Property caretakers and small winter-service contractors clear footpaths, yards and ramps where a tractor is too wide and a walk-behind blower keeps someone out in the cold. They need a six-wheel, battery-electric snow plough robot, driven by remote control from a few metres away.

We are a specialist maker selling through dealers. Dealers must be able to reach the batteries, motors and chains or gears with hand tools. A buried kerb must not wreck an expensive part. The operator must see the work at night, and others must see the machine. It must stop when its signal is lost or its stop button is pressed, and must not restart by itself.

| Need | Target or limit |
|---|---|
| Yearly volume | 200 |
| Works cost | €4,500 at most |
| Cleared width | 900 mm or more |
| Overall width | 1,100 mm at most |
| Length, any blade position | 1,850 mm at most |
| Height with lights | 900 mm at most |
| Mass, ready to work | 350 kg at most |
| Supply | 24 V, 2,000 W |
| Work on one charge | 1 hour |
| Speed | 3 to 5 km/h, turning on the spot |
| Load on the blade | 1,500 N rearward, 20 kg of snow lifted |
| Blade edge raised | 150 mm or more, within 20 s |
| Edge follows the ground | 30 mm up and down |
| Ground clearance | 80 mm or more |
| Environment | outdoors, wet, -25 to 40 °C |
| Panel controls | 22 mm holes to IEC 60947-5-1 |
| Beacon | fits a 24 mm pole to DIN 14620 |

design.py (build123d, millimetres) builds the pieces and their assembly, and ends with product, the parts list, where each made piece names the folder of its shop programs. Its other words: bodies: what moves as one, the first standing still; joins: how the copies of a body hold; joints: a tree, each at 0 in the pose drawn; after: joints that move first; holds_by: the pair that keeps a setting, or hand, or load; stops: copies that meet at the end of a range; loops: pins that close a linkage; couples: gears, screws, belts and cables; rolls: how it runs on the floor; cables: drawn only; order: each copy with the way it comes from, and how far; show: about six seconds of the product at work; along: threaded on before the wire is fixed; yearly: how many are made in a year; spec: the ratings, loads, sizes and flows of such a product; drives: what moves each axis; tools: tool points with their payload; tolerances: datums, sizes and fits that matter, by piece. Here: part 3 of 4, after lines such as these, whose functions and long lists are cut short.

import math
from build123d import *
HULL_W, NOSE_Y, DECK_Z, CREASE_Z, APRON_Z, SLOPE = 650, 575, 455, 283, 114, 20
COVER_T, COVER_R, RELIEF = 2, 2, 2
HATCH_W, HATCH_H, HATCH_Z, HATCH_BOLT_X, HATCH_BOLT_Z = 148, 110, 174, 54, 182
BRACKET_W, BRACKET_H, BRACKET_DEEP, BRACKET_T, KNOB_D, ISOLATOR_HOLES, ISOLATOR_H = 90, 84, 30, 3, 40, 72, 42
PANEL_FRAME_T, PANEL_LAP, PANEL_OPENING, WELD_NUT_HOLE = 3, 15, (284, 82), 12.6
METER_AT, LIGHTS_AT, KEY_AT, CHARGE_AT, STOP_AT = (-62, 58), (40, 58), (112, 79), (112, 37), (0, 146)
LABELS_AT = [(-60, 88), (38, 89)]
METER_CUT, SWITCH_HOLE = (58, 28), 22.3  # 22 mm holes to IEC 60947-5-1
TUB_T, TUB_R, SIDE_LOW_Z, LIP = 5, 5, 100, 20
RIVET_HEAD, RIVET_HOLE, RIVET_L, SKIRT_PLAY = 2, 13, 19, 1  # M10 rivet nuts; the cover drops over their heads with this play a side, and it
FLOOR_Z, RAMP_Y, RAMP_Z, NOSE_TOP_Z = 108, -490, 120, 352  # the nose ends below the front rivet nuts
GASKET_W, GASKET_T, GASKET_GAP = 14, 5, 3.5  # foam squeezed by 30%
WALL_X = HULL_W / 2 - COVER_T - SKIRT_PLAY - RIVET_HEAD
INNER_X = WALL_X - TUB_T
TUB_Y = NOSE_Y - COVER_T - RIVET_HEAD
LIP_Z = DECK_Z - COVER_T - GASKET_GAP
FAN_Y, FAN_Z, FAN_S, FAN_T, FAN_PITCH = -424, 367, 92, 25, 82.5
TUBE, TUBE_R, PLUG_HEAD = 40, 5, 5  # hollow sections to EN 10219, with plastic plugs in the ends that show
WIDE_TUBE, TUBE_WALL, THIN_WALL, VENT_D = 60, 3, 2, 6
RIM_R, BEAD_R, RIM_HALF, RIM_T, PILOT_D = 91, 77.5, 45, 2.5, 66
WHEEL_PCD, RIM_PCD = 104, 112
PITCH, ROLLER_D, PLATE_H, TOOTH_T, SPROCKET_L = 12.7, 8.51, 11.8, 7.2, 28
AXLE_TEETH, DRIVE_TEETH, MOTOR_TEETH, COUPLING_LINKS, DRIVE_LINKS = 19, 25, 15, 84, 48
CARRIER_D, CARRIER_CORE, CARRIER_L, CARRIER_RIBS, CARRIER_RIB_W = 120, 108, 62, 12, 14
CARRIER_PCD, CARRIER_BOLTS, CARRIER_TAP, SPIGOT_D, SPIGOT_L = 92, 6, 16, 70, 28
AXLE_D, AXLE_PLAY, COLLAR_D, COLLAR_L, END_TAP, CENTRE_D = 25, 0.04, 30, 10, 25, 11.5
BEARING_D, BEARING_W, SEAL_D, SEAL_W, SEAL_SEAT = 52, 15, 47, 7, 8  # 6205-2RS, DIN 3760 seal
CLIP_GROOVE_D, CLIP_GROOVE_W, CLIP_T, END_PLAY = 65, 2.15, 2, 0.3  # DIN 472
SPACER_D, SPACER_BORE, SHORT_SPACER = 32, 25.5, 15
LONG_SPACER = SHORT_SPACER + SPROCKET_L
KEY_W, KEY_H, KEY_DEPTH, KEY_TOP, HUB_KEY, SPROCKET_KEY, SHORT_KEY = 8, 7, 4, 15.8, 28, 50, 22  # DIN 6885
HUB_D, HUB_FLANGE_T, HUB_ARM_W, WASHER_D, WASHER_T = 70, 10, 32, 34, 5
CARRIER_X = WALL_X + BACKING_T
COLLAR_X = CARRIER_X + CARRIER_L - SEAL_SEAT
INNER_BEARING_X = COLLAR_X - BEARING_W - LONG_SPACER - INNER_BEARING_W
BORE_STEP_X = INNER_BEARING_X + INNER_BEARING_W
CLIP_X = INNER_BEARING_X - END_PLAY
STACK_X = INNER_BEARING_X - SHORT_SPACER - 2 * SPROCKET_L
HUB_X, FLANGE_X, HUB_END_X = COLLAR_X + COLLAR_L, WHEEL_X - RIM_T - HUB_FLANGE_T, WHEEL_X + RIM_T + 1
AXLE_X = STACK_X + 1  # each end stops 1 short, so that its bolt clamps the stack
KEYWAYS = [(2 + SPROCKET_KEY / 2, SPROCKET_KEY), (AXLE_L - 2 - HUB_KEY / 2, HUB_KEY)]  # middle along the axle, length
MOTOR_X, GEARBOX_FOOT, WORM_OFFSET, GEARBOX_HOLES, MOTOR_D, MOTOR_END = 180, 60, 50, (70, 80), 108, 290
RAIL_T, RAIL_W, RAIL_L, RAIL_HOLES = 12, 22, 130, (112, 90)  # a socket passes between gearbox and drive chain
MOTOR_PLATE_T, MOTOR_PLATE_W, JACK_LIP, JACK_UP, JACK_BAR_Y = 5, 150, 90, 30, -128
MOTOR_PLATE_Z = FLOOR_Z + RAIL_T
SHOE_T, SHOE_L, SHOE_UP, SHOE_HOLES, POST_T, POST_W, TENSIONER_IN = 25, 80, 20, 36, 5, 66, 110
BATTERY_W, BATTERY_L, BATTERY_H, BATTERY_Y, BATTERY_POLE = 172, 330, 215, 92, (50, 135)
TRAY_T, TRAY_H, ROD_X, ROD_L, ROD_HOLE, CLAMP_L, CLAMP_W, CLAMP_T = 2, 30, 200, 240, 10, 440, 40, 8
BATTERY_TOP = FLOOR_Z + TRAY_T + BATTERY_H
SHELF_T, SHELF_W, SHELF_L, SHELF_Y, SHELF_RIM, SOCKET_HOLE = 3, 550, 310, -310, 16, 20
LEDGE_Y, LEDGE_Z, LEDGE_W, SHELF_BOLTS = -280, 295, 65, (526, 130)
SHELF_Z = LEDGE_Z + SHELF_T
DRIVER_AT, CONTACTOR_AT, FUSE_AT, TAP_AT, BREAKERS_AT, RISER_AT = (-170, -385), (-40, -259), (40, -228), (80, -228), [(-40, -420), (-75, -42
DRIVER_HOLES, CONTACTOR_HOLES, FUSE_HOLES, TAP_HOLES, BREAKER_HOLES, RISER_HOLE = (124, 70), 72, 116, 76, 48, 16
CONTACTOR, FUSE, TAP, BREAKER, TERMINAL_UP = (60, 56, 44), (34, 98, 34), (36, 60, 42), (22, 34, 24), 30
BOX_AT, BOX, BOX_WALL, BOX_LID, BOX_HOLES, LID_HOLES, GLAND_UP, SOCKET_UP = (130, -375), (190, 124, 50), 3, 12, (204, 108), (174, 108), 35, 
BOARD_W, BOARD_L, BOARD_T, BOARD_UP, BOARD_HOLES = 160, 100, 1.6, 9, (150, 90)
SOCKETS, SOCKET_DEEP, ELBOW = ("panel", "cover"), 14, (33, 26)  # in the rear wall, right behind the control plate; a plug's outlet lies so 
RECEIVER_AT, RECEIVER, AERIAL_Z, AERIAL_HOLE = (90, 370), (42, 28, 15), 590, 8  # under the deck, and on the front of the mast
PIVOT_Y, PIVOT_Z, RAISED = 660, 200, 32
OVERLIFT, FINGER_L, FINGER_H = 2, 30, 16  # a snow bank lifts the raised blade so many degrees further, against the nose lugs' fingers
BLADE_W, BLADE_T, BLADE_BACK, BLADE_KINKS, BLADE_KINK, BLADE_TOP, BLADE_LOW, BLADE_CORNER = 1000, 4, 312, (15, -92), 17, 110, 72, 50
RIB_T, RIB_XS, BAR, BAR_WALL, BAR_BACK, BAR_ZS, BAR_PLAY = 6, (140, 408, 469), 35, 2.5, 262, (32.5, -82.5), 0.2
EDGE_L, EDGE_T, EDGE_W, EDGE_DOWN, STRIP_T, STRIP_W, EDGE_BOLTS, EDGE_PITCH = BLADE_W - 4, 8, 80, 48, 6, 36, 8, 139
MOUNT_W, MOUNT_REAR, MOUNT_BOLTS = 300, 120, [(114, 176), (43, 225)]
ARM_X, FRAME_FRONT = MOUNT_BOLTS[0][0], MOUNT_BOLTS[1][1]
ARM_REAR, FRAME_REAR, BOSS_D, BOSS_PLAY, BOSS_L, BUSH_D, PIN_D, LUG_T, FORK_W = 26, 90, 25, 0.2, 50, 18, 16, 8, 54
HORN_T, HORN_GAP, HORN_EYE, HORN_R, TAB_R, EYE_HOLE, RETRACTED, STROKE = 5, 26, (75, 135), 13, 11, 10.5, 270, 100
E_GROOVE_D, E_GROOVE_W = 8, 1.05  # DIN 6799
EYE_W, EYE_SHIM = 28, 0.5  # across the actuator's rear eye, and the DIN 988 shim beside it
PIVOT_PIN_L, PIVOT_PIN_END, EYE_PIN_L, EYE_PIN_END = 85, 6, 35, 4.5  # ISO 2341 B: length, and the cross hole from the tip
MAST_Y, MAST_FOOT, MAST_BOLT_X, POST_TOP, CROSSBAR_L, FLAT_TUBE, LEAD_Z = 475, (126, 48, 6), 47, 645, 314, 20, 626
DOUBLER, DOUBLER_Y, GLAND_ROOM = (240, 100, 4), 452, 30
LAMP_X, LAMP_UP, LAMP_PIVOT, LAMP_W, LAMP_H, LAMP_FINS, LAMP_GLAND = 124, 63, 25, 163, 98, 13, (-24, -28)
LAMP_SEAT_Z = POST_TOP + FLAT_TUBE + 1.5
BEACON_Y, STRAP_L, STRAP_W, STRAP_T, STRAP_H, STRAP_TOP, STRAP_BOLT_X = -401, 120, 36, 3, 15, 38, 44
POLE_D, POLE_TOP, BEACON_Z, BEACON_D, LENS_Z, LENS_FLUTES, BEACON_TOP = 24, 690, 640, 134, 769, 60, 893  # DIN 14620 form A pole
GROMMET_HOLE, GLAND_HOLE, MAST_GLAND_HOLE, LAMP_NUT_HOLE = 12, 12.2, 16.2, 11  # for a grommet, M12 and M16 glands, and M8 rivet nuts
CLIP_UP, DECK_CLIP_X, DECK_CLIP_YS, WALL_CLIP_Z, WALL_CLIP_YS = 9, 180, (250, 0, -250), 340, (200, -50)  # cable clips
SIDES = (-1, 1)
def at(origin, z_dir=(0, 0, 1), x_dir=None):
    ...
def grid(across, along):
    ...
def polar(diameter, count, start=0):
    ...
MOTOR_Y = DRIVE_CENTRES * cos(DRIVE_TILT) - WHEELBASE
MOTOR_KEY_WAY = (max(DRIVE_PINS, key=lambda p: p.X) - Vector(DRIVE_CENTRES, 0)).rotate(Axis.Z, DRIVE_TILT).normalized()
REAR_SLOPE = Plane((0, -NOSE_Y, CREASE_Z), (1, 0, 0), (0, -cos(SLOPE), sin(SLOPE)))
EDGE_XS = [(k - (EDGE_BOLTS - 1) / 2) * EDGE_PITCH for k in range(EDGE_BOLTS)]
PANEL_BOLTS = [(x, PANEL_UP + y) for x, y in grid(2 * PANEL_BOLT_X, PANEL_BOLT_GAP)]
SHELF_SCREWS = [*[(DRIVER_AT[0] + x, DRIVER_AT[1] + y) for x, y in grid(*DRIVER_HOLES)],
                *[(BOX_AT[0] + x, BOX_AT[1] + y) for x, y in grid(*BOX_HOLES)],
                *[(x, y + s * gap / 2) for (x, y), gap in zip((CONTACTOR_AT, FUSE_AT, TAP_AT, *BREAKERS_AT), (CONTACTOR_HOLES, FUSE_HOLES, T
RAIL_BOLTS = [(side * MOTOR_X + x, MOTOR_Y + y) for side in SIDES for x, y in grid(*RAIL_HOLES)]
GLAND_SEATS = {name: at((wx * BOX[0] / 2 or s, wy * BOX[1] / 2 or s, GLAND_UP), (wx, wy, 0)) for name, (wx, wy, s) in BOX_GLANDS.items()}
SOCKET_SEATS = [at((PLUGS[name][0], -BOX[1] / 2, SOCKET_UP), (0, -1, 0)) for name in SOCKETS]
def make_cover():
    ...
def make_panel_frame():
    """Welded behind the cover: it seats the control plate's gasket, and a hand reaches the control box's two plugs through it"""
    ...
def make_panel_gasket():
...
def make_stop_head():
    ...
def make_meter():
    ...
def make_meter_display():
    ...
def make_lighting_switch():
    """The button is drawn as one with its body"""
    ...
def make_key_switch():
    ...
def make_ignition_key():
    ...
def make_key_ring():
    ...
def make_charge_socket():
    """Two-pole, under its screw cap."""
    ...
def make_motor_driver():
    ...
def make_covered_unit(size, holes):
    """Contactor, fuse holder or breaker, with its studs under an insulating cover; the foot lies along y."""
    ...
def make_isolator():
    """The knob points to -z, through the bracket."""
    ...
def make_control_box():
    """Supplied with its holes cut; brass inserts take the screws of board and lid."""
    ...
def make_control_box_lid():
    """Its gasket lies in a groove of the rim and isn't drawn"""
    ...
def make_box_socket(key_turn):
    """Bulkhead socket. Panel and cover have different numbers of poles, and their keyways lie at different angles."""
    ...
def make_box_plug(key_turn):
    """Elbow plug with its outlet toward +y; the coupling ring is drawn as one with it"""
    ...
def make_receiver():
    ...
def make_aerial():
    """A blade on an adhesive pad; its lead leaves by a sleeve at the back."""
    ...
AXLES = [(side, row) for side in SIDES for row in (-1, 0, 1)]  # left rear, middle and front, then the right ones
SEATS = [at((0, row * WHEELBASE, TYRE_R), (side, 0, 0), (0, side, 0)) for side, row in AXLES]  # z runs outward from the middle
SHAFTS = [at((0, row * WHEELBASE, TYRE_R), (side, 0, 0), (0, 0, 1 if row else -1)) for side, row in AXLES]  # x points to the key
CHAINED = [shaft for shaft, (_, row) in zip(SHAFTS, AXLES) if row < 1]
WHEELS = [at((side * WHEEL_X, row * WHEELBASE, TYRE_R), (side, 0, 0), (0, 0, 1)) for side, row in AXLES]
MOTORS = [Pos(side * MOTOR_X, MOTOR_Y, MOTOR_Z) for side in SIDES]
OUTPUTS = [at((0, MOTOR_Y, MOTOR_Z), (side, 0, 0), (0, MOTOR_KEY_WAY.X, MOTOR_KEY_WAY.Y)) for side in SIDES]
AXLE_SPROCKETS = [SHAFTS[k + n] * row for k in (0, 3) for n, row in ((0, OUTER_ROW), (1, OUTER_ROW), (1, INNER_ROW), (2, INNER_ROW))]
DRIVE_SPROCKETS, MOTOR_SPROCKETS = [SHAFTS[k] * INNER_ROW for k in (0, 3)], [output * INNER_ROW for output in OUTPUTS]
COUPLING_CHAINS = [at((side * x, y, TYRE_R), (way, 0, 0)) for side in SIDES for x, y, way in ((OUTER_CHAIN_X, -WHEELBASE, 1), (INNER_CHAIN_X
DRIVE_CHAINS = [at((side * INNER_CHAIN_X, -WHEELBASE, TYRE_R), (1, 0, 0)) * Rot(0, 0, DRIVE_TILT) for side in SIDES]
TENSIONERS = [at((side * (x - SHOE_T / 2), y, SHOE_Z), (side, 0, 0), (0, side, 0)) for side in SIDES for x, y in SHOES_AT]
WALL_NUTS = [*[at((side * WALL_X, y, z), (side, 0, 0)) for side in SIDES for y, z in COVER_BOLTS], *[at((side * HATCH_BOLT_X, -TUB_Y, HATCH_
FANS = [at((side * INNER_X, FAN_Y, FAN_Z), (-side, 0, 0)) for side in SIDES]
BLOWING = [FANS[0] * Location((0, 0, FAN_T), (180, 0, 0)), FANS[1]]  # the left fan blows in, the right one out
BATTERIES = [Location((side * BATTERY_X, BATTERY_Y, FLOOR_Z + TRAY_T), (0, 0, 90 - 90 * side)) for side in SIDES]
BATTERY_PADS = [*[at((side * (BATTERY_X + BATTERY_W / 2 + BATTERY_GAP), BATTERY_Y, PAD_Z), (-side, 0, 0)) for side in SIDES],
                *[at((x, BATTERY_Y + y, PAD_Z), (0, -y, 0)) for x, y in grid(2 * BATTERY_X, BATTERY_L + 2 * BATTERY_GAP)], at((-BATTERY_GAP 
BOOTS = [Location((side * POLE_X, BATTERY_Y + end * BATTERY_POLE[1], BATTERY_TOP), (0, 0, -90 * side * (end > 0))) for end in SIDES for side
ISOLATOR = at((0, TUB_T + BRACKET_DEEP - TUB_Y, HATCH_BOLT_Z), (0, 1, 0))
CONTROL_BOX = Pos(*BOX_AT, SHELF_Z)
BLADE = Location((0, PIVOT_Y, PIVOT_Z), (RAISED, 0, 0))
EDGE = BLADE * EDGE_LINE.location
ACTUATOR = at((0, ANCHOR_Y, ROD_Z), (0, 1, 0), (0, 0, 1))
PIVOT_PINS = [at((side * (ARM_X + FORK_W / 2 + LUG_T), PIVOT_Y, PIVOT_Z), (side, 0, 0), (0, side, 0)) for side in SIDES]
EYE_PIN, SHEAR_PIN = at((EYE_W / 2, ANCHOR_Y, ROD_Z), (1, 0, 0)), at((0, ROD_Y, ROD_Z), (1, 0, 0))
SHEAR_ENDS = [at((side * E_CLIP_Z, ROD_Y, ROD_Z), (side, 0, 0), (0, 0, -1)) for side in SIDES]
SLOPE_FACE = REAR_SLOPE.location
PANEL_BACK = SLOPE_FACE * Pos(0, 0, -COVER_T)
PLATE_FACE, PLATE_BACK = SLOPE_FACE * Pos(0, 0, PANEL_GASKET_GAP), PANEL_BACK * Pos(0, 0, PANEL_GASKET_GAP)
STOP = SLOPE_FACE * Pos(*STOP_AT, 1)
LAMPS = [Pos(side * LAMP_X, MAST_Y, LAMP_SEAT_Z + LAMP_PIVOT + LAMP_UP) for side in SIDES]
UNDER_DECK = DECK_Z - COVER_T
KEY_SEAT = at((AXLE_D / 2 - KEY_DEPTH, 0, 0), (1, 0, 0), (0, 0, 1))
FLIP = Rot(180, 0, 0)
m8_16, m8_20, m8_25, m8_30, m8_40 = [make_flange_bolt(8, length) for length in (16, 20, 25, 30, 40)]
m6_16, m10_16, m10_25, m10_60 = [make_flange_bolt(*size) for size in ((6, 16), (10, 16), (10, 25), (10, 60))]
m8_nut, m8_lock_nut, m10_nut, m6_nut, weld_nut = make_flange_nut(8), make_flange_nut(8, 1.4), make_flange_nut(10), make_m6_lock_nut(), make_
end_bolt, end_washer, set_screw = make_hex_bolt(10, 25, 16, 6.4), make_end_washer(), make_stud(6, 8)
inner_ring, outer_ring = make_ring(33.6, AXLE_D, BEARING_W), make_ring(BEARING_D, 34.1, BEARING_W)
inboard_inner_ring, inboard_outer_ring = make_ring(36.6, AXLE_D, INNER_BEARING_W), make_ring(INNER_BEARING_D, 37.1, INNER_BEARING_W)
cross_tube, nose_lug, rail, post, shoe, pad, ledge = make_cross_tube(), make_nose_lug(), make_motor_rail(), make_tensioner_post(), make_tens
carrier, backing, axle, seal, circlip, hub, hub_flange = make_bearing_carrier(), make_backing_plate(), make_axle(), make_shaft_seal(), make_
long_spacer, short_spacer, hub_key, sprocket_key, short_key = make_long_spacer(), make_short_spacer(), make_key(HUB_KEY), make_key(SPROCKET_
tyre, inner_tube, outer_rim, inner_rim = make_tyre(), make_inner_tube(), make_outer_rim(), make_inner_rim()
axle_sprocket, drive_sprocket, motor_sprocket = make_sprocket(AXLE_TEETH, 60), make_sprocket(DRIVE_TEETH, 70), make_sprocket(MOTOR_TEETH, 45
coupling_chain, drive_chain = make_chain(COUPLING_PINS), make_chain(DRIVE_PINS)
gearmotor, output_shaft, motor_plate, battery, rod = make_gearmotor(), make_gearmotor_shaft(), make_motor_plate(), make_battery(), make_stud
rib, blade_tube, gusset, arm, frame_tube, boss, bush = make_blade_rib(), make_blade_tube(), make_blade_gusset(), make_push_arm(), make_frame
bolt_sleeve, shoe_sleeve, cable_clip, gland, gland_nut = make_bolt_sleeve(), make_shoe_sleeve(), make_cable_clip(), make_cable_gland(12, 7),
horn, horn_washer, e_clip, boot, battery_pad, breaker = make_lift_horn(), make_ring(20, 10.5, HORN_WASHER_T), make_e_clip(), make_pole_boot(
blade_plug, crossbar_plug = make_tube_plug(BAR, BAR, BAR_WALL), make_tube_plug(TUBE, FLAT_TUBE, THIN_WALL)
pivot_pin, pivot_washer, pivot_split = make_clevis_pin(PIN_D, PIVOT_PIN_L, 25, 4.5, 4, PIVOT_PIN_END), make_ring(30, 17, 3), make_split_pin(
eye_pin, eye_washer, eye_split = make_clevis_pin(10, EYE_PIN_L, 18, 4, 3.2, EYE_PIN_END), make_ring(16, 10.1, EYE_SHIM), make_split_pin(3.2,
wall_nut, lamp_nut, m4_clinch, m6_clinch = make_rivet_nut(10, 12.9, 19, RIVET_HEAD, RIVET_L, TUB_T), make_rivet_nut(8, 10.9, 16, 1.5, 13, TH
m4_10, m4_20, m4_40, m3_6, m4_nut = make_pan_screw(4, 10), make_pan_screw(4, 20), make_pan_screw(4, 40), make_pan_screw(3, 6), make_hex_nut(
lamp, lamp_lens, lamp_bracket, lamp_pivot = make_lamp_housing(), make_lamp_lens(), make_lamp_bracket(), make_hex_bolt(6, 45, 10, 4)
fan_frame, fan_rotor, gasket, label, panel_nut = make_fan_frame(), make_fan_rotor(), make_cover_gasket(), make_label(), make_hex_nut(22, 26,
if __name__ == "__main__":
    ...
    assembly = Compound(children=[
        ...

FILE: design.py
        Pos(0, BATTERY_Y, FLOOR_Z) * make_battery_tray(),  # Battery tray-1
        *[Pos(side * ROD_X, BATTERY_Y, FLOOR_Z) * pad for side in SIDES],  # Rod pad
        *[Location((side * INNER_X, LEDGE_Y, LEDGE_Z), (0, 0, 90 - 90 * side)) * ledge for side in SIDES],  # Shelf ledge
        *[Pos(x, LEDGE_Y + y, LEDGE_Z - SHELF_T) * FLIP * m6_clinch for x, y in grid(*SHELF_BOLTS)],  # Ledge nut
        *[place * wall_nut for place in WALL_NUTS],  # Wall rivet nut
        ISOLATOR * make_isolator_bracket(),  # Isolator bracket-1
        *[ISOLATOR * Pos(side * ISOLATOR_HOLES / 2, 0, -BRACKET_T) * FLIP * m4_clinch for side in SIDES],  # Isolator nut
        ISOLATOR * make_isolator(),  # Battery isolator-1
        *[ISOLATOR * Pos(side * ISOLATOR_HOLES / 2, 0, 3) * m4_10 for side in SIDES],  # Isolator screw
        *[seat * Pos(0, 0, WALL_X) * backing for seat in SEATS],  # Backing plate
        *[seat * Pos(0, 0, CARRIER_X) * carrier for seat in SEATS],  # Bearing carrier
        *[seat * Pos(x, y, INNER_X) * FLIP * m8_20 for seat in SEATS for x, y in polar(CARRIER_PCD, CARRIER_BOLTS)],  # Carrier bolt
        *[seat * Pos(0, 0, COLLAR_X - BEARING_W) * outer_ring for seat in SEATS],  # Bearing outer ring
        *[shaft * Pos(0, 0, COLLAR_X - BEARING_W) * inner_ring for shaft in SHAFTS],  # Bearing inner ring
        *[seat * Pos(0, 0, INNER_BEARING_X) * inboard_outer_ring for seat in SEATS],  # Inboard bearing outer ring
        *[shaft * Pos(0, 0, INNER_BEARING_X) * inboard_inner_ring for shaft in SHAFTS],  # Inboard bearing inner ring
        *[seat * Pos(0, 0, CLIP_X - CLIP_T) * circlip for seat in SEATS],  # Circlip
        *[seat * Pos(0, 0, CARRIER_X + CARRIER_L) * FLIP * seal for seat in SEATS],  # Shaft seal
        *[shaft * Pos(0, 0, AXLE_X) * axle for shaft in SHAFTS],  # Axle
        *[shaft * Pos(0, 0, BORE_STEP_X) * long_spacer for shaft in SHAFTS],  # Long spacer
        *[SHAFTS[k] * Pos(0, 0, INNER_BEARING_X - LONG_SPACER) * long_spacer for k in (2, 5)],  # Long spacer
        *[shaft * Pos(0, 0, INNER_BEARING_X - SHORT_SPACER) * short_spacer for shaft in CHAINED],  # Short spacer
        *[shaft * Pos(0, 0, AXLE_X + KEYWAYS[0][0]) * KEY_SEAT * sprocket_key for shaft in CHAINED],  # Sprocket key
        *[SHAFTS[k] * Pos(0, 0, AXLE_X + 2 + SHORT_KEY / 2) * KEY_SEAT * short_key for k in (2, 5)],  # Short key
        *[output * Pos(0, 0, STACK_X + SPROCKET_L / 2) * KEY_SEAT * short_key for output in OUTPUTS],  # Short key
        *[shaft * Pos(0, 0, AXLE_X + KEYWAYS[1][0]) * KEY_SEAT * hub_key for shaft in SHAFTS],  # Hub key
        *[place * axle_sprocket for place in AXLE_SPROCKETS],  # Axle sprocket
        *[place * drive_sprocket for place in DRIVE_SPROCKETS],  # Drive sprocket
        *[place * motor_sprocket for place in MOTOR_SPROCKETS],  # Motor sprocket
        *[place * at((AXLE_D / 2 - KEY_DEPTH + KEY_H + 8, 0, SPROCKET_L / 2), (1, 0, 0)) * set_screw for place in AXLE_SPROCKETS + DRIVE_SPROCKETS + MOTOR_SPROCKETS],  # Set screw
        *[shaft * Pos(0, 0, STACK_X) * FLIP * end_washer for shaft in SHAFTS],  # End washer
        *[shaft * Pos(0, 0, HUB_END_X) * end_washer for shaft in SHAFTS],  # End washer
        *[output * Pos(0, 0, STACK_X + SPROCKET_L) * end_washer for output in OUTPUTS],  # End washer
        *[shaft * Pos(0, 0, STACK_X - WASHER_T) * FLIP * end_bolt for shaft in SHAFTS],  # End bolt
        *[shaft * Pos(0, 0, HUB_END_X + WASHER_T) * end_bolt for shaft in SHAFTS],  # End bolt
        *[output * Pos(0, 0, STACK_X + SPROCKET_L + WASHER_T) * end_bolt for output in OUTPUTS],  # End bolt
        *[shaft * Pos(0, 0, HUB_X) * hub for shaft in SHAFTS],  # Hub
        *[shaft * Pos(0, 0, FLANGE_X) * hub_flange for shaft in SHAFTS],  # Hub flange
        *[wheel * Rot(0 if side > 0 else 180, 0, 0) * tyre for wheel, (side, _) in zip(WHEELS, AXLES)],  # Tyre
        *[wheel * inner_tube for wheel in WHEELS],  # Inner tube
        *[wheel * outer_rim for wheel in WHEELS],  # Outer rim
        *[wheel * FLIP * inner_rim for wheel in WHEELS],  # Inner rim
        *[wheel * Pos(x, y, RIM_T) * m8_16 for wheel in WHEELS for x, y in polar(RIM_PCD, 4, 45)],  # Rim bolt
        *[wheel * Pos(x, y, -RIM_T) * FLIP * m8_nut for wheel in WHEELS for x, y in polar(RIM_PCD, 4, 45)],  # Rim nut
        *[wheel * Pos(x, y, RIM_T) * m10_16 for wheel in WHEELS for x, y in polar(WHEEL_PCD, 4)],  # Wheel bolt
        *[place * gearmotor for place in MOTORS],  # Gearmotor
        *[output * Pos(0, 0, MOTOR_X) * output_shaft for output in OUTPUTS],  # Gearmotor shaft
        *[Pos(side * MOTOR_X, MOTOR_Y, MOTOR_PLATE_Z) * motor_plate for side in SIDES],  # Motor plate
        *[Pos(side * MOTOR_X + x, MOTOR_Y + y, MOTOR_PLATE_Z) * FLIP * m8_20 for side in SIDES for x, y in grid(*GEARBOX_HOLES)],  # Gearbox bolt
        *[Pos(x, y, MOTOR_PLATE_Z + MOTOR_PLATE_T) * m8_16 for x, y in RAIL_BOLTS],  # Rail bolt
        *[at((side * MOTOR_X, JACK_BAR_Y + TUB_T, MOTOR_PLATE_Z + JACK_UP), (0, 1, 0)) * m8_40 for side in SIDES],  # Jack bolt
        *[at((side * MOTOR_X, MOTOR_Y + JACK_LIP - MOTOR_PLATE_T, MOTOR_PLATE_Z + JACK_UP), (0, -1, 0)) * m8_nut for side in SIDES],  # Jack nut
        *[at((side * MOTOR_X, JACK_BAR_Y, MOTOR_PLATE_Z + JACK_UP), (0, -1, 0)) * m8_nut for side in SIDES],  # Jack lock nut
        *[place * coupling_chain for place in COUPLING_CHAINS],  # Coupling chain
        *[place * drive_chain for place in DRIVE_CHAINS],  # Drive chain
        *[place * shoe for place in TENSIONERS],  # Tensioner shoe
        *[place * Pos(s * SHOE_HOLES / 2, 0) * shoe_sleeve for place in TENSIONERS for s in SIDES],  # Shoe sleeve
        *[place * Pos(s * SHOE_HOLES / 2, 0, -POST_T) * FLIP * m8_40 for place in TENSIONERS for s in SIDES],  # Shoe bolt
        *[place * Pos(s * SHOE_HOLES / 2, 0, SHOE_T) * m8_nut for place in TENSIONERS for s in SIDES],  # Shoe nut
        *[place * battery for place in BATTERIES],  # Battery
        *[place * battery_pad for place in BATTERY_PADS],  # Battery pad
        *[place * boot for place in BOOTS],  # Pole boot
        *[Pos(side * ROD_X, BATTERY_Y, FLOOR_Z + 1 + ROD_L) * rod for side in SIDES],  # Battery rod
        Pos(0, BATTERY_Y, BATTERY_TOP) * make_battery_clamp(),  # Battery clamp-1
        *[Pos(side * ROD_X, BATTERY_Y, FLOOR_Z + RAIL_T) * m8_nut for side in SIDES],  # Rod nut
        *[Pos(side * ROD_X, BATTERY_Y, BATTERY_TOP + CLAMP_T) * m8_lock_nut for side in SIDES],  # Clamp nut
        Pos(0, SHELF_Y, LEDGE_Z) * make_shelf(),  # Shelf-1
        *[Pos(x, LEDGE_Y + y, SHELF_Z) * m6_16 for x, y in grid(*SHELF_BOLTS)],  # Shelf bolt
        *[Pos(x, y, LEDGE_Z) * FLIP * m4_clinch for x, y in SHELF_SCREWS],  # Shelf nut
        *[Pos(x, y, SHELF_Z + 3) * m4_10 for x, y in SHELF_SCREWS],  # Shelf screw
        Pos(*DRIVER_AT, SHELF_Z) * make_motor_driver(),  # Motor driver-1
        Pos(*CONTACTOR_AT, SHELF_Z) * make_covered_unit(CONTACTOR, CONTACTOR_HOLES),  # Contactor-1
        Pos(*FUSE_AT, SHELF_Z) * make_covered_unit(FUSE, FUSE_HOLES),  # Main fuse-1
        Pos(*TAP_AT, SHELF_Z) * make_covered_unit(TAP, TAP_HOLES),  # Tap fuse block-1
        *[Pos(*place, SHELF_Z) * breaker for place in BREAKERS_AT],  # Motor breaker
        Pos(*RISER_AT, SHELF_Z) * make_grommet(RISER_HOLE, SHELF_T),  # Shelf grommet-1
        CONTROL_BOX * make_control_box(),  # Control box-1
        CONTROL_BOX * Pos(0, 0, BOARD_UP) * make_control_board(),  # Control board-1
        *[CONTROL_BOX * Pos(x, y, BOARD_UP + BOARD_T) * m3_6 for x, y in grid(*BOARD_HOLES)],  # Board screw
        *[CONTROL_BOX * seat * gland for seat in GLAND_SEATS.values()],  # Cable gland
        *[CONTROL_BOX * seat * Pos(0, 0, -BOX_WALL) * FLIP * gland_nut for seat in GLAND_SEATS.values()],  # Gland nut
        CONTROL_BOX * SOCKET_SEATS[0] * make_box_socket(0),  # Panel socket-1
        CONTROL_BOX * SOCKET_SEATS[1] * make_box_socket(90),  # Cover socket-1
        *[CONTROL_BOX * seat * Pos(0, 0, -BOX_WALL) * FLIP * panel_nut for seat in SOCKET_SEATS],  # Socket nut
        CONTROL_BOX * SOCKET_SEATS[0] * make_box_plug(0),  # Panel plug-1
        CONTROL_BOX * SOCKET_SEATS[1] * make_box_plug(90),  # Cover plug-1
        CONTROL_BOX * Pos(0, 0, BOX[2]) * make_control_box_lid(),  # Control box lid-1
        *[CONTROL_BOX * Pos(x, y, BOX[2] + BOX_LID) * m4_20 for x, y in grid(*LID_HOLES)],  # Lid screw
        Pos(*RECEIVER_AT, UNDER_DECK) * FLIP * make_receiver(),  # Receiver-1
        at((0, MAST_Y + TUBE / 2, AERIAL_Z), (0, 1, 0)) * make_aerial(),  # Aerial-1
        *[fan * fan_frame for fan in BLOWING],  # Fan frame
        *[fan * fan_rotor for fan in BLOWING],  # Fan rotor
        *[fan * Pos(x, y, -TUB_T) * FLIP * m4_40 for fan in FANS for x, y in grid(FAN_PITCH, FAN_PITCH)],  # Fan screw
        *[fan * Pos(x, y, FAN_T) * m4_nut for fan in FANS for x, y in grid(FAN_PITCH, FAN_PITCH)],  # Fan nut
        ACTUATOR * make_actuator_housing(),  # Actuator housing-1
        ACTUATOR * make_actuator_motor(),  # Actuator motor-1
        ACTUATOR * make_actuator_rod(),  # Actuator rod-1
        EYE_PIN * eye_pin,  # Eye pin-1
        EYE_PIN * Pos(0, 0, EYE_PIN_END - EYE_PIN_L + 1.7) * eye_washer,  # Eye washer-1
        EYE_PIN * at((0, 5, EYE_PIN_END - EYE_PIN_L), (0, 1, 0)) * eye_split,  # Eye split pin-1
        SHEAR_PIN * make_shear_pin(),  # Shear pin-1
        *[place * FLIP * horn_washer for place in SHEAR_ENDS],  # Horn washer
        *[place * e_clip for place in SHEAR_ENDS],  # Shear pin clip
        *[place * pivot_pin for place in PIVOT_PINS],  # Pivot pin
        *[place * Pos(0, 0, PIVOT_PIN_END - PIVOT_PIN_L + gap) * pivot_washer for place in PIVOT_PINS for gap in (2.3, 5.6)],  # Pivot washer
        *[place * at((0, PIN_D / 2, PIVOT_PIN_END - PIVOT_PIN_L), (0, 1, 0)) * pivot_split for place in PIVOT_PINS],  # Pivot split pin
        *[BLADE * Pos(side * ARM_X, 0, 0) * arm for side in SIDES],  # Push arm
        *[BLADE * Pos(0, y, 0) * frame_tube for y in (FRAME_REAR, FRAME_FRONT)],  # Frame tube
        *[BLADE * Pos(side * x, y, -TUBE / 2) * bolt_sleeve for x, y in MOUNT_BOLTS for side in SIDES],  # Bolt sleeve
        *[BLADE * Pos(side * (HORN_GAP + HORN_T) / 2, 0, 0) * horn for side in SIDES],  # Lift horn
        *[BLADE * at((side * ARM_X - BOSS_L / 2, 0, 0), (1, 0, 0)) * boss for side in SIDES],  # Pivot boss
        *[BLADE * at((side * ARM_X + s * BOSS_L / 2, 0, 0), (s, 0, 0)) * bush for side in SIDES for s in SIDES],  # Pivot bush
        BLADE * make_mouldboard(),  # Mouldboard-1
        *[BLADE * Pos(side * x, 0, 0) * rib for x in RIB_XS for side in SIDES],  # Blade rib
        *[BLADE * Pos(0, BAR_BACK + BAR / 2, z) * blade_tube for z in BAR_ZS],  # Blade tube
        *[BLADE * at((side * (RIB_XS[-1] + RIB_T / 2), BAR_BACK + BAR / 2, z), (side, 0, 0)) * blade_plug for side in SIDES for z in BAR_ZS],  # Blade tube plug
        BLADE * Pos(0, 0, TUBE / 2) * make_blade_mount(),  # Blade mount-1
        *[BLADE * Pos(side * (RIB_XS[0] + 4), 0, 0) * gusset for side in SIDES],  # Blade gusset
        *[BLADE * Pos(side * x, y, TUBE / 2 + RIB_T) * m10_60 for x, y in MOUNT_BOLTS for side in SIDES],  # Mount bolt
        *[BLADE * Pos(side * x, y, -TUBE / 2) * FLIP * m10_nut for x, y in MOUNT_BOLTS for side in SIDES],  # Mount nut
        EDGE * Pos(0, 0, BLADE_T) * make_wear_edge(),  # Wear edge-1
        EDGE * Pos(0, 0, BLADE_T + EDGE_T) * make_clamp_strip(),  # Clamp strip-1
        *[EDGE * Pos(x, 0, BLADE_T + EDGE_T + STRIP_T) * m8_30 for x in EDGE_XS],  # Edge bolt
        *[EDGE * Pos(x, 0, 0) * FLIP * m8_lock_nut for x in EDGE_XS],  # Edge nut
        *[Pos(side * (WALL_X - TUB_T - TUB_R - GASKET_W / 2), 0, LIP_Z) * gasket for side in SIDES],  # Cover gasket
        make_cover(),  # Cover-1
        at((0, -TUB_Y - RIVET_HEAD, HATCH_Z), (0, -1, 0)) * make_rear_hatch(),  # Rear hatch-1
        at((0, -TUB_Y, HATCH_BOLT_Z), (0, -1, 0)) * make_hatch_gasket(),  # Hatch gasket-1

        *[place * Pos(0, 0, RIVET_HEAD + SKIRT_PLAY + COVER_T) * m10_25 for place in WALL_NUTS[:-2]],  # Cover bolt
        *[place * Pos(0, 0, RIVET_HEAD + COVER_T) * m10_25 for place in WALL_NUTS[-2:]],  # Cover bolt
        PANEL_BACK * Pos(0, 0, -PANEL_FRAME_T) * make_panel_frame(),  # Panel frame-1
        PANEL_BACK * make_panel_gasket(),  # Panel gasket-1
        PLATE_BACK * make_control_plate(),  # Control plate-1
        *[PLATE_FACE * Pos(x, y) * m10_16 for x, y in PANEL_BOLTS],  # Panel bolt
        *[PANEL_BACK * Pos(x, y, -PANEL_FRAME_T) * FLIP * weld_nut for x, y in PANEL_BOLTS],  # Panel nut
        SLOPE_FACE * Pos(*STOP_AT) * make_ring(65, SWITCH_HOLE, 1),  # Stop disc-1
        STOP * make_stop_body(),  # Stop button body-1
        STOP * make_stop_head(),  # Stop button head-1
        STOP * make_stop_contacts(),  # Stop contact block-1
        PLATE_FACE * Pos(*METER_AT) * make_meter(),  # Voltmeter-1
        PLATE_FACE * Pos(*METER_AT) * make_meter_display(),  # Voltmeter display-1
        PLATE_FACE * Pos(*LIGHTS_AT) * make_lighting_switch(),  # Lighting switch-1
        PLATE_FACE * Pos(*KEY_AT) * make_key_switch(),  # Key switch-1
        PLATE_FACE * Pos(*KEY_AT) * make_ignition_key(),  # Ignition key-1
        PLATE_FACE * Pos(*KEY_AT) * make_key_ring(),  # Key ring-1
        PLATE_FACE * Pos(*CHARGE_AT) * make_charge_socket(),  # Charging socket-1
        *[back * Pos(*place) * FLIP * panel_nut for back, place in ((PANEL_BACK, STOP_AT), (PLATE_BACK, KEY_AT), (PLATE_BACK, CHARGE_AT), (PLATE_BACK, LIGHTS_AT))],  # Switch nut
        *[PLATE_FACE * Pos(*place) * label for place in LABELS_AT],  # Label
        Pos(0, MAST_Y, DECK_Z) * make_mast_foot(),  # Mast foot-1
        Pos(0, MAST_Y, UNDER_DECK - DOUBLER[2]) * make_deck_doubler(),  # Deck doubler-1
        Pos(0, MAST_Y, DECK_Z + MAST_FOOT[2]) * make_mast_post(),  # Mast post-1
        Pos(0, MAST_Y, POST_TOP + FLAT_TUBE / 2) * make_crossbar(),  # Crossbar-1
        *[at((side * (CROSSBAR_L / 2 - PLUG_HEAD), MAST_Y, POST_TOP + FLAT_TUBE / 2), (side, 0, 0)) * crossbar_plug for side in SIDES],  # Crossbar plug
        *[Pos(side * LAMP_X, MAST_Y, POST_TOP + FLAT_TUBE) * lamp_nut for side in SIDES],  # Lamp rivet nut
        *[Pos(side * LAMP_X, MAST_Y, LAMP_SEAT_Z) * lamp_bracket for side in SIDES],  # Lamp bracket
        *[Pos(side * LAMP_X, MAST_Y, LAMP_SEAT_Z + 2.5) * m8_20 for side in SIDES],  # Lamp bolt
        *[place * lamp for place in LAMPS],  # Work lamp
        *[place * lamp_lens for place in LAMPS],  # Work lamp lens
        *[place * at((-17.5, 0, -LAMP_UP), (-1, 0, 0)) * lamp_pivot for place in LAMPS],  # Lamp pivot bolt
        *[place * at((17.5, 0, -LAMP_UP), (1, 0, 0)) * m6_nut for place in LAMPS],  # Lamp pivot nut
        Pos(0, BEACON_Y, DECK_Z) * make_beacon_strap(),  # Beacon strap-1
        Pos(0, BEACON_Y, DECK_Z + STRAP_H) * make_beacon_pole(),  # Beacon pole-1
        Pos(0, BEACON_Y, POLE_TOP) * make_pole_socket(),  # Beacon socket-1
        Pos(0, BEACON_Y, BEACON_Z - 26) * make_pole_cap(),  # Pole cap-1
        Pos(0, BEACON_Y, BEACON_Z) * make_beacon_base(),  # Beacon base-1
        Pos(0, BEACON_Y, LENS_Z) * make_beacon_lens(),  # Beacon lens-1
        Pos(0, BEACON_Y, LENS_Z) * make_beacon_tower(),  # Beacon LED tower-1
        at((24, BEACON_Y - 8, BEACON_Z + 14), (0, -1, 0)) * make_hex_bolt(6, 25, 10, 4),  # Beacon clamp bolt-1
        at((24, BEACON_Y + 8, BEACON_Z + 14), (0, 1, 0)) * m6_nut,  # Beacon clamp nut-1
        *[Pos(side * MAST_BOLT_X, MAST_Y, DECK_Z + MAST_FOOT[2]) * m8_25 for side in SIDES],  # Mast bolt
        *[Pos(side * STRAP_BOLT_X, BEACON_Y, DECK_Z + STRAP_T) * m8_16 for side in SIDES],  # Strap bolt
        *[Pos(side * x, y, UNDER_DECK - t) * FLIP * m8_nut for x, y, t in ((MAST_BOLT_X, MAST_Y, DOUBLER[2]), (STRAP_BOLT_X, BEACON_Y, 0)) for side in SIDES],  # Deck nut
        Pos(0, BEACON_Y, UNDER_DECK) * FLIP * gland,  # Cable gland-9
        Pos(0, BEACON_Y, DECK_Z) * gland_nut,  # Gland nut-9
        Pos(0, MAST_Y, UNDER_DECK) * FLIP * make_cable_gland(16, 10),  # Mast gland-1
        Pos(0, MAST_Y, DECK_Z) * make_hex_nut(16, 22, 5),  # Mast gland nut-1
        at((-TUBE / 2, MAST_Y, LEAD_Z), (-1, 0, 0)) * make_grommet(GROMMET_HOLE, THIN_WALL),  # Grommet-1
        *[Pos(DECK_CLIP_X, y, UNDER_DECK) * FLIP * cable_clip for y in DECK_CLIP_YS],  # Cable clip
        *[at((INNER_X, y, WALL_CLIP_Z), (-1, 0, 0), (0, 0, 1)) * cable_clip for y in WALL_CLIP_YS],  # Cable clip
    ])


# ---------------------------------------------------------------- product

def copies(name, *numbers):
    return [f"{name}-{n}" for n in numbers]


def first(name, count):
    return copies(name, *range(1, count + 1))


def share(name, each, k):
    """The k-th set of so many copies, counted from 0."""
    return copies(name, *range(k * each + 1, (k + 1) * each + 1))


def thread(d, start, end, male=False, pitch=None):
    return {"male": male, "d": d, "pitch": pitch or THREAD[d], "from": list(start), "to": list(end)}


def made(name, material="mild steel S235", finish="black paint", **more):
    return {name: {"folder": name.lower().replace(" ", "_"), "material": material, "finish": finish, **more}}


def bought(name, material, finish, grams, *threads, **more):
    return {"bought": name, "material": material, "finish": finish, "grams": grams, **({"threads": list(threads)} if threads else {}), **more}


def flange_bolt(d, length, note=""):
    return bought(f"hex flange bolt M{d} x {length}, class 8.8, zinc plated, DIN 6921{note}", "steel, class 8.8", "zinc steel", round(d * d * (length + 3 * d) * 0.0058, 1), thread(d, (0, 0, 0), (0, 0, -length), True))


def flange_nut(d):
    return bought(f"serrated flange nut M{d}, class 8, zinc plated, DIN 6923", "steel, class 8", "zinc steel", round(d ** 3 * 0.014, 1), thread(d, (0, 0, 0), (0, 0, d)))


def pan_screw(d, length):
    return bought(f"pan head screw M{d} x {length}, ISO 7045, zinc plated, with nylon thread lock patch", "steel, class 4.8", "zinc steel", round(d * d * (length + 2 * d) * 0.0058, 1), thread(d, (0, 0, 0), (0, 0, -length), True))


def sprocket(teeth, hub, grams):
    return bought(f"sprocket 08B-1, {teeth} teeth, hardened, bore 25, keyway 8", "steel C45", "steel", grams, thread(6, (hub / 2, 0, SPROCKET_L / 2), (KEY_TOP, 0, SPROCKET_L / 2)))


def key(length):
    return bought(f"parallel key DIN6885 A 8 x 7 x {length}, steel C45", "steel C45", "bright steel", round(0.42 * length, 1))


WHEEL = "pneumatic wheel 13 x 5.00-6, tractor tyre and inner tube on a two-piece steel rim, 150 kg"
GEARMOTOR = "worm gear motor 24 V 800 W 40 A brushed with suppression capacitors, 3000 rpm, 30:1 gearbox size 050, 100 rpm, 56 N m, spring brake 4 N m"
INBOARD_BEARING = "deep groove ball bearing 6305-2RS, 25 x 62 x 17, DIN 625"
LIFT = "electric linear actuator 24 V, 6000 N, 5 mm/s, stroke 100, with end switches"
WORK_LAMP = "LED work lamp 6 inch oval, 24 V 24 W, IP67, with stainless bracket"
BEACON = "LED beacon 24 V 10 W, amber, flexible stem for DIN 14620 pole"
STOP_BUTTON = "emergency stop button 22 mm, 40 mm head, twist release, 2 NC, 10 A"
METER, KEY_SWITCH = "panel voltmeter 8 to 100 V, LCD, snap-in", "ignition key switch 22 mm, off - on - start with spring return, 20 A, with key"
FAN = "axial fan 92 x 92 x 25, 24 V 3 W, 87 m3/h, IP68"
LOCK_NUT = bought("nylon-insert flange lock nut M8, class 8, zinc plated, DIN 6926", "steel, class 8", "zinc steel", 7.8, thread(8, (0, 0, 0), (0, 0, 8)))
GLAND = "nylon cable gland M12 x 1.5 with sealing ring and lock nut, IP68, for cable 3.5 to 7"
MAST_GLAND = "nylon cable gland M16 x 1.5 with sealing ring, two-hole insert for 6 and 3, and lock nut, IP68"
ENCLOSURE = "flanged enclosure 190 x 124 x 62, IP66, with lid gasket, membrane vent and brass inserts"
BARREL = thread(22, (0, 0, -1), (0, 0, -14), True, 1.5)
SOCKET_THREADS, PLUG_RING = (thread(22, (0, 0, -1), (0, 0, -SOCKET_DEEP), True, 1.5), thread(20, (0, 0, 3), (0, 0, 15), True, 1)), thread(20, (0, 0, 4), (0, 0, 15), pitch=1)
M22_NUT = bought("lock nut M22 x 1.5", "brass, nickel plated", "nickel", 8, thread(22, (0, 0, 0), (0, 0, 5), pitch=1.5))

PIECES = {
    **made("Floor"), **made("Left side plate"), **made("Right side plate"), **made("Cross tube"), **made("Actuator tab"), **made("Nose lug", "structural steel S355"),
    **made("Motor rail"), **made("Jack bar"), **made("Tensioner post"), **made("Battery tray"), **made("Rod pad", threads=[thread(8, (0, 0, RAIL_T), (0, 0, 0))]), **made("Shelf ledge"),
    **made("Cover"), **made("Rear hatch"), **made("Panel frame"), **made("Control plate"), **made("Deck doubler"), **made("Cover gasket", "foam", "black foam"),
    **made("Panel gasket", "rubber EPDM", "black rubber"), **made("Hatch gasket", "foam", "black foam"), **made("Battery pad", "foam", "black foam"), **made("Isolator bracket"),
    **made("Backing plate", finish="zinc steel"), **made("Bearing carrier", "aluminium 6061-T6", "aluminium"), **made("Axle", "steel C45", "zinc steel"),
    **made("Long spacer", finish="zinc steel"), **made("Short spacer", finish="zinc steel"), **made("Hub", "structural steel S355"), **made("Hub flange"),
    **made("End washer", "structural steel S355", "zinc steel"), **made("Shoe sleeve", finish="zinc steel"),
    **made("Motor plate", finish="zinc steel"), **made("Tensioner shoe", "acetal (POM)", "white plastic"), **made("Battery clamp"),
    **made("Shelf", "aluminium 5052-H32", "aluminium"), **made("Control board", "FR4", "green"),
    **made("Push arm"), **made("Frame tube"), **made("Lift horn", "structural steel S355"), **made("Shear pin", "aluminium 6061-T6", "aluminium"), **made("Pivot boss"), **made("Bolt sleeve"),
    **made("Mouldboard"), **made("Blade rib"), **made("Blade tube"), **made("Blade mount"), **made("Blade gusset"),
    **made("Wear edge", "HDPE", "black plastic"), **made("Clamp strip", finish="#2f8a2f paint"),
    **made("Mast foot"), **made("Mast post"), **made("Crossbar"), **made("Beacon strap", finish="#c9b458 zinc steel"), **made("Beacon pole", finish="#c9b458 zinc steel"),
    "Tyre": bought(WHEEL, "rubber", "black rubber", 2300), "Inner tube": bought(WHEEL, "butyl rubber", "black rubber", 300),
    "Outer rim": bought(WHEEL, "steel", "white paint", 720), "Inner rim": bought(WHEEL, "steel", "white paint", 720),
    "Bearing outer ring": {"bought": "BEARING 6205"}, "Bearing inner ring": {"bought": "BEARING 6205"},
    "Inboard bearing outer ring": bought(INBOARD_BEARING, "bearing steel 100Cr6", "steel", 160), "Inboard bearing inner ring": bought(INBOARD_BEARING, "bearing steel 100Cr6", "steel", 70),
    "Circlip": bought("bore circlip DIN 472 62 x 2, groove 65 x 2.15", "spring steel", "blackened spring steel", 12),
    "Shaft seal": bought("rotary shaft seal 30 x 47 x 7, type AS, nbr", "rubber", "black rubber", 16),
    "Sprocket key": key(SPROCKET_KEY), "Short key": key(SHORT_KEY), "Hub key": key(HUB_KEY),
    "Axle sprocket": sprocket(AXLE_TEETH, 60, 570), "Drive sprocket": sprocket(DRIVE_TEETH, 70, 930), "Motor sprocket": sprocket(MOTOR_TEETH, 45, 300),
    "Coupling chain": bought(f"roller chain 08B-1, simplex, {COUPLING_LINKS} pitches", "steel", "grey steel", 745),
    "Drive chain": bought(f"roller chain 08B-1, simplex, {DRIVE_LINKS} pitches", "steel", "grey steel", 425),
    "Gearmotor": bought(GEARMOTOR, "aluminium and steel", "grey paint", 12000, *[thread(8, (x, y, -GEARBOX_FOOT), (x, y, 18 - GEARBOX_FOOT)) for x, y in grid(*GEARBOX_HOLES)]),
    "Gearmotor shaft": bought(GEARMOTOR, "steel", "steel", 520, thread(10, (0, 0, STACK_X - MOTOR_X + SPROCKET_L - 1), (0, 0, STACK_X - MOTOR_X))),
    "Actuator housing": bought(LIFT, "aluminium and zinc", "aluminium", 819), "Actuator motor": bought(LIFT, "steel", "black paint", 525), "Actuator rod": bought(LIFT, "stainless steel", "chrome", 476),
    "Pivot bush": bought("flanged plain bush 16 x 18 x 17, flange 24, plastic", "filled pa6 with solid lubricant", "dark grey plastic", 1.6),
    "Pivot pin": bought(f"clevis pin ISO2341 B 16 x {PIVOT_PIN_L}, 4 mm cross hole, zinc-plated", "free-cutting steel", "zinc steel", 148),
    "Eye pin": bought(f"clevis pin ISO2341 B 10 x {EYE_PIN_L}, 3.2 mm cross hole, zinc-plated", "free-cutting steel", "zinc steel", 29),
    "Pivot split pin": bought("split pin 4 x 25 to ISO 1234, legs opened, zinc-plated steel", "mild steel", "zinc steel", 2.9, set=True),
    "Eye split pin": bought("split pin 3.2 x 20 to ISO 1234, legs opened, zinc-plated steel", "mild steel", "zinc steel", 1.4, set=True),
    "Pivot washer": {"bought": "ISO7089 M16"}, "Eye washer": bought(f"shim washer 10 x 16 x {EYE_SHIM} to DIN 988, zinc plated", "steel", "zinc steel", 0.5), "Set screw": {"bought": "ISO4026 M6x8"},
    "Horn washer": {"bought": "ISO7089 M10"}, "Shear pin clip": {"bought": f"DIN6799 {E_GROOVE_D}"},
    "End bolt": bought("hexagon screw M10 x 25, class 8.8, zinc plated, with thread lock patch", "steel, class 8.8", "zinc steel", 25, thread(10, (0, 0, 0), (0, 0, -25), True)),
    "Carrier bolt": flange_bolt(8, 20, ", thread lock"), "Gearbox bolt": flange_bolt(8, 20, ", thread lock"), "Rail bolt": flange_bolt(8, 16, ", thread lock"), "Lamp bolt": flange_bolt(8, 20, ", thread lock"),
    "Mast bolt": flange_bolt(8, 25), "Strap bolt": flange_bolt(8, 16),
    "Rim bolt": flange_bolt(8, 16), "Edge bolt": flange_bolt(8, 30), "Jack bolt": flange_bolt(8, 40), "Shoe bolt": flange_bolt(8, 40), "Shelf bolt": flange_bolt(6, 16, ", serrated"),
    "Wheel bolt": flange_bolt(10, 16, ", thread lock"), "Panel bolt": flange_bolt(10, 16, ", serrated"), "Cover bolt": flange_bolt(10, 25, ", serrated"), "Mount bolt": flange_bolt(10, 60),
    **{name: flange_nut(8) for name in ("Rim nut", "Jack nut", "Jack lock nut", "Shoe nut", "Rod nut", "Deck nut")}, "Mount nut": flange_nut(10), "Edge nut": LOCK_NUT, "Clamp nut": LOCK_NUT,
    "Panel nut": bought("hexagon weld nut M10, DIN 929, unplated", "mild steel", "black paint", 10, thread(10, (0, 0, -1.15), (0, 0, 8))),
    "Wall rivet nut": bought("blind rivet nut M10, flat head, sheet 3.5-6, steel", "zinc steel", "zinc steel", 12, thread(10, (0, 0, 10 - RIVET_L), (0, 0, -RIVET_L)), set=True),
    "Lamp rivet nut": bought("blind rivet nut M8, flat head, sheet 0.5-3, steel", "zinc steel", "zinc steel", 6.7, thread(8, (0, 0, -5), (0, 0, -13)), set=True),
    "Ledge nut": {"bought": "CLINCH M6"}, "Shelf nut": {"bought": "CLINCH M4"}, "Isolator nut": {"bought": "CLINCH M4"}, "Battery rod": {"bought": f"ROD M8x{ROD_L}"},
    "Shelf screw": pan_screw(4, 10), "Isolator screw": pan_screw(4, 10), "Lid screw": pan_screw(4, 20), "Board screw": pan_screw(3, 6), "Fan screw": {"bought": "ISO7045 M4x40"}, "Fan nut": {"bought": "ISO10511 M4"},
    "Lamp pivot bolt": {"bought": "ISO4017 M6x45"}, "Lamp pivot nut": {"bought": "ISO7040 M6"}, "Beacon clamp bolt": {"bought": "ISO4017 M6x25"}, "Beacon clamp nut": {"bought": "ISO7040 M6"},
    "Battery": bought("sealed lead-acid AGM battery 12 V 100 Ah, 330 x 172 x 215", "lead in ABS", "dark grey plastic", 30000),
    "Pole boot": bought("push-on insulating boot for an M8 battery terminal, cable 25 mm2", "rubber", "black rubber", 9),
    "Battery isolator": bought("rotary battery isolator switch 48 V 275 A, IP66, rear mount, with terminal cover", "pa66 and copper", "dark red plastic", 250),
    "Motor driver": bought("dual brushed motor driver 24 V, 2 x 50 A, limited to 2 x 80 A, potted, IP65, covered terminals, pulse inputs with fail-safe, output for its supply current", "aluminium", "blackened aluminium", 750),
    "Contactor": bought("sealed DC contactor 200 A, coil 24 V 8 W, with terminal cover", "pa66 and copper", "black plastic", 450),
    "Main fuse": bought("ANL fuse 150 A in its holder, with cover", "pa66 and brass", "dark red plastic", 150),
    "Tap fuse block": bought("sealed blade fuse block, two separate ways with 10 A and 7.5 A fuses, and a minus stud", "pa66 and brass", "black plastic", 90),
    "Motor breaker": bought("thermal circuit breaker 24 V 40 A, self-resetting, sealed, with terminal cover", "pa66 and brass", "black plastic", 35),
    "Control box": bought(ENCLOSURE, "PC", "light grey plastic", 220, *[thread(3, (x, y, BOARD_UP), (x, y, BOARD_UP - 6)) for x, y in grid(*BOARD_HOLES)],
                          *[thread(4, (x, y, BOX[2]), (x, y, BOX[2] - 10)) for x, y in grid(*LID_HOLES)]),
    "Control box lid": bought(ENCLOSURE, "PC", "light grey plastic", 110),
    "Panel socket": bought("circular bulkhead socket M22, 8 poles, 10 A, key A, IP67", "pa66 and brass", "black plastic", 16, *SOCKET_THREADS),
    "Cover socket": bought("circular bulkhead socket M22, 10 poles, 5 A, key B, IP67", "pa66 and brass", "black plastic", 16, *SOCKET_THREADS),
    "Panel plug": bought("circular elbow plug with coupling ring, 8 poles, 10 A, key A, IP67", "pa66 and brass", "black plastic", 28, PLUG_RING),
    "Cover plug": bought("circular elbow plug with coupling ring, 10 poles, 5 A, key B, IP67", "pa66 and brass", "black plastic", 28, PLUG_RING),
    "Receiver": bought("2.4 GHz radio receiver 5 V, 6 channels on one line, fail-safe, potted, self-adhesive, socket for an outside aerial", "ABS", "black plastic", 25),
    "Aerial": bought("2.4 GHz blade aerial 90 x 24 x 10 for metal surfaces, self-adhesive, IP67", "ASA", "black plastic", 20),
    "Fan frame": bought(FAN, "pbt, glass-filled", "black plastic", 55), "Fan rotor": bought(FAN, "pbt, glass-filled", "black plastic", 38),
    "Stop button body": bought(STOP_BUTTON, "pa6", "#f2d21c plastic", 16, BARREL), "Stop contact block": bought("clip-on contact block for a 22 mm stop button, 2 NC, 10 A", "pa66 and copper", "dark grey plastic", 26), "Stop button head": bought(STOP_BUTTON, "pa6", "#d4202a plastic", 14),
    "Stop disc": bought("yellow legend disc 65 mm for a 22 mm stop button", "ASA", "#f2e23c plastic", 3), "Label": bought("self-adhesive legend plate 43 x 19", "PVC", "#f2e23c plastic", 0.5),
    "Voltmeter": bought(METER, "ASA", "#3c4148 plastic", 20), "Voltmeter display": bought(METER, "glass", "#5a9484 plastic", 2),
    "Lighting switch": bought("latching push switch 22 mm, 1-pole, 5 A at 24 V DC, short body, IP67", "pa66", "black plastic", 14, BARREL),
    "Key switch": bought(KEY_SWITCH, "zinc alloy", "chrome", 70, BARREL), "Ignition key": bought(KEY_SWITCH, "brass and pa6", "black plastic", 8), "Key ring": bought(KEY_SWITCH, "steel", "chrome", 1),
    "Charging socket": bought("charging socket 2-pole 15 A with screw cap, 22 mm", "zinc alloy, nickel plated", "aluminium", 30, BARREL),
    "Switch nut": M22_NUT, "Socket nut": M22_NUT,
    "Work lamp": bought(WORK_LAMP, "die-cast aluminium", "black paint", 520), "Work lamp lens": bought(WORK_LAMP, "PC", "clear", 35),
    "Lamp bracket": bought("stainless U bracket for a work lamp, 35 x 34", "stainless steel 304", "stainless steel", 42),
    "Beacon base": bought(BEACON, "pa6 and rubber", "#2e2e30 plastic", 300), "Beacon lens": bought(BEACON, "PC", "#ff6a14 plastic", 110), "Beacon LED tower": bought(BEACON, "aluminium", "aluminium", 90),
    "Beacon socket": bought("DIN 14620 pole socket insert, 2-pole, push-in", "TPE", "black rubber", 12), "Pole cap": bought("tethered rubber cap for a 24 mm beacon pole", "rubber EPDM", "black rubber", 14),
    "Cable clip": bought("self-adhesive cable clip, 10 mm", "pa66", "black plastic", 1.6),
    "Cable gland": bought(GLAND, "pa6", "light grey plastic", 3.9, thread(12, (0, 0, 0), (0, 0, -8), True, 1.5)), "Gland nut": bought(GLAND, "pa6", "light grey plastic", 1, thread(12, (0, 0, 0), (0, 0, 5), pitch=1.5)),
    "Mast gland": bought(MAST_GLAND, "pa6", "light grey plastic", 7, thread(16, (0, 0, 0), (0, 0, -8), True, 1.5)), "Mast gland nut": bought(MAST_GLAND, "pa6", "light grey plastic", 1.5, thread(16, (0, 0, 0), (0, 0, 5), pitch=1.5)),
    "Blade tube plug": bought("ribbed polyethylene insert for 35 x 35 x 2.5 square tube, head 5", "polyethylene", "black plastic", 7.5),
    "Crossbar plug": bought("ribbed polyethylene insert for 40 x 20 x 2 tube, head 5", "polyethylene", "black plastic", 5.2),
    "Grommet": bought("EPDM push-in cable grommet, 16 outside, 8 bore, for a 12 mm hole in 2 mm sheet", "rubber", "black rubber", 1),
    "Shelf grommet": bought("EPDM push-in cable grommet, 20 outside, 12 bore, for a 16 mm hole in 3 mm sheet", "rubber", "black rubber", 1.5),
}

BLADE_WELDMENT = ["Mouldboard-1", *first("Blade rib", 6), *first("Blade tube", 2), "Blade mount-1", *first("Blade gusset", 2)]
PUSH_FRAME = [*first("Push arm", 2), *first("Frame tube", 2), *first("Lift horn", 2), *first("Pivot boss", 2), *first("Bolt sleeve", 4), *first("Pivot bush", 4)]
MOTOR_NAMES = ["left motor", "right motor"]
LIFT_RANGE, LANDING = [-RAISED - 7, OVERLIFT], 85  # from the rod's outer end switch up to the nose lugs' fingers; on level ground the edge lands at this stroke, and the pin runs on in its slots


def axle_fittings(k):
    """Spacer, key and sprockets with their set screws on the inboard end of axle k, in the order in which they go on."""
    half, row = divmod(k, 3)
    sprockets = [[f"Axle sprocket-{4 * half + n}", f"Set screw-{4 * half + n}"] for n in ((1,), (2, 3), (4,))[row]]
    if row == 0:
        sprockets.append([f"Drive sprocket-{half + 1}", f"Set screw-{9 + half}"])
    if row == 2:
        return f"Long spacer-{7 + half}", f"Short key-{half + 1}", sprockets
    return f"Short spacer-{2 * half + row + 1}", f"Sprocket key-{2 * half + row + 1}", sprockets


def wheel_body(k):
    spacer, drive_key, sprockets = axle_fittings(k)
    return [*[f"{name}-{k + 1}" for name in ("Axle", "Bearing inner ring", "Long spacer", "Inboard bearing inner ring", "Hub key", "Hub", "Hub flange", "Tyre", "Inner tube", "Outer rim", "Inner rim")],
            spacer, drive_key, *sum(sprockets, []), *copies("End washer", k + 1, k + 7), *copies("End bolt", k + 1, k + 7),
            *share("Rim bolt", 4, k), *share("Rim nut", 4, k), *share("Wheel bolt", 4, k)]


def motor_body(k):
    return [f"Gearmotor shaft-{k + 1}", f"Short key-{k + 3}", f"Motor sprocket-{k + 1}", f"Set screw-{k + 11}", f"End washer-{k + 13}", f"End bolt-{k + 13}"]


def joined(how, these, those):
    """Every one of these with every one of those."""
    return [[a, b, how] for a in these for b in those]


def paired(how, these, those):
    return [[a, b, how] for a, b in zip(these, those)]


def hinge(name, on, place, **more):
    return {"name": name, "type": "hinge", "on": on, "moves": name, "at": list(place), "axis": [1, 0, 0], **more}


def chained(follows, drive, driven_sprocket, driving_sprocket, chain):
    return {"follows": follows, "drive": drive, "between": [driven_sprocket, driving_sprocket], "belt": chain}


def lift(stroke, slid=0):
    return {"actuator stroke": stroke, "blade float.slide": slid}


def put(names, way=None, travel=0, **more):
    return {"put": [names] if isinstance(names, str) else names, **({"from": list(way), "travel": travel} if way else {}), **more}


def reach_in(names, way, travel):
    """Lowered into the tub, then moved into place against the given way."""
    return put(names, path=[[c * travel for c in way], [0, 0, DECK_Z - FLOOR_Z + 30]])


def group(name, steps, way=None, travel=0, **more):
    return [{"group": name, "steps": steps}, put("@" + name, way, travel, **more)]


ABOVE, BELOW, LEFT, RIGHT, AHEAD, BEHIND = (0, 0, 1), (0, 0, -1), (-1, 0, 0), (1, 0, 0), (0, 1, 0), (0, -1, 0)
OUTWARD, INWARD = (LEFT, RIGHT), (RIGHT, LEFT)
SLOPE_OUT, SLOPE_IN, EDGE_OUT, EDGE_IN = REAR_SLOPE.z_dir, -REAR_SLOPE.z_dir, Plane(EDGE).z_dir, -Plane(EDGE).z_dir
FRAME_UP, FRAME_DOWN, FRAME_BACK = Plane(BLADE).z_dir, -Plane(BLADE).z_dir, -Plane(BLADE).y_dir


def tub_steps():
    ledges = [step for k in (0, 1) for step in group(f"ledge {k + 1}", [put(f"Shelf ledge-{k + 1}"), put(share("Ledge nut", 2, k), BELOW, 10)], INWARD[k], 40)]
    return [put("Floor-1"), put([*first("Motor rail", 4), *first("Rod pad", 2), "Battery tray-1"], ABOVE, 40), put(["Jack bar-1", *first("Tensioner post", 4)], ABOVE, 40),
            put(first("Nose lug", 4), AHEAD, 30), put("Left side plate-1", LEFT, 40), put(first("Cross tube", 3), RIGHT, 40), put("Right side plate-1", RIGHT, 40),
            put("Actuator tab-1", AHEAD, 30), *ledges, *group("isolator bracket", [put("Isolator bracket-1"), put(first("Isolator nut", 2), BEHIND, 10)], AHEAD, 20),
            *[put(share("Wall rivet nut", 5, k), OUTWARD[k], 30) for k in (0, 1)], put(copies("Wall rivet nut", 11, 12), BEHIND, 30)]


def axle_steps(k):
    n, out, inward, key_way = k + 1, OUTWARD[k // 3], INWARD[k // 3], BELOW if k % 3 == 1 else ABOVE
    spacer, drive_key, sprockets = axle_fittings(k)
    bearings = [[f"{name} outer ring-{n}", f"{name} inner ring-{n}"] for name in ("Bearing", "Inboard bearing")]
    unit = [put(f"Bearing carrier-{n}"), put(bearings[0], inward, 90), put(f"Long spacer-{n}", inward, 80), put(bearings[1], inward, 30), put(f"Circlip-{n}", inward, 15),
            put(f"Shaft seal-{n}", out, 15), put(f"Axle-{n}", out, 170), put(spacer, inward, 80), put([drive_key, f"Hub key-{n}"], key_way, 10),
            *group(f"hub {n}", [put(f"Hub-{n}"), put(f"Hub flange-{n}", out, 20)], out, 45), put(f"End washer-{n + 6}", out, 10), put(f"End bolt-{n + 6}", out, 30),
            put(f"Backing plate-{n}", inward, 100)]
    return [*group(f"axle unit {n}", unit, out, 100), reach_in(share("Carrier bolt", CARRIER_BOLTS, k), inward, 110),
            *[step for wheel, screw in sprockets for step in ({"group": wheel, "steps": [put(wheel), put(screw, key_way, 25)]}, reach_in("@" + wheel, inward, 65))],
            reach_in(f"End washer-{n}", inward, 10), reach_in(f"End bolt-{n}", inward, 30)]


def motor_steps(k):
    shaft, motor_key, wheel, screw, washer, bolt = motor_body(k)
    n, out, key_way = k + 1, OUTWARD[k], (0, MOTOR_KEY_WAY.X, MOTOR_KEY_WAY.Y)
    unit = [put([f"Gearmotor-{n}", shaft]), put(f"Motor plate-{n}", BELOW, 50), put(share("Gearbox bolt", 4, k), BELOW, 25), put(motor_key, key_way, 10),
            put(wheel, out, 35), put(screw, key_way, 15), put(washer, out, 10), put(bolt, out, 30)]
    return [*group(f"drive unit {n}", unit, path=[[0, 0, 20], [-30 * out[0], -15, 0], [0, 0, 340]]),
            put(f"Jack lock nut-{n}", path=[[0, 0, 60], [0, 65, 0], [0, 0, 300]]), reach_in(f"Jack bolt-{n}", AHEAD, 85), put(f"Jack nut-{n}", path=[[0, -14, 0], [-100 * out[0], 0, 0], [0, 0, 350]]),
            # each chain is laid round its sprockets and closed with a joining link
            *[put(f"{chain}-{m}", in_place="wound") for chain, m in (("Drive chain", n), ("Coupling chain", 2 * n - 1), ("Coupling chain", 2 * n))],
            put(share("Rail bolt", 4, k), ABOVE, 20),  # tightened once the jack bolt has tensioned the drive chain
            *[step for m in (2 * k, 2 * k + 1) for step in group(f"shoe {m + 1}", [put(f"Tensioner shoe-{m + 1}"), put(share("Shoe sleeve", 2, m), out, 30)], path=[[0, 0, 50], [-60 * out[0], 0, 0], [0, 100, 0], [0, 0, 200]])],
            put(share("Shoe bolt", 4, k), path=[[-45 * out[0], 0, 0], [0, 100, 0], [0, 0, 250]]),
            put(share("Shoe nut", 4, k), path=[[10.5 * out[0], 0, 0], [0, 0, 50], [-60 * out[0], 0, 0], [0, 100, 0], [0, 0, 200]])]
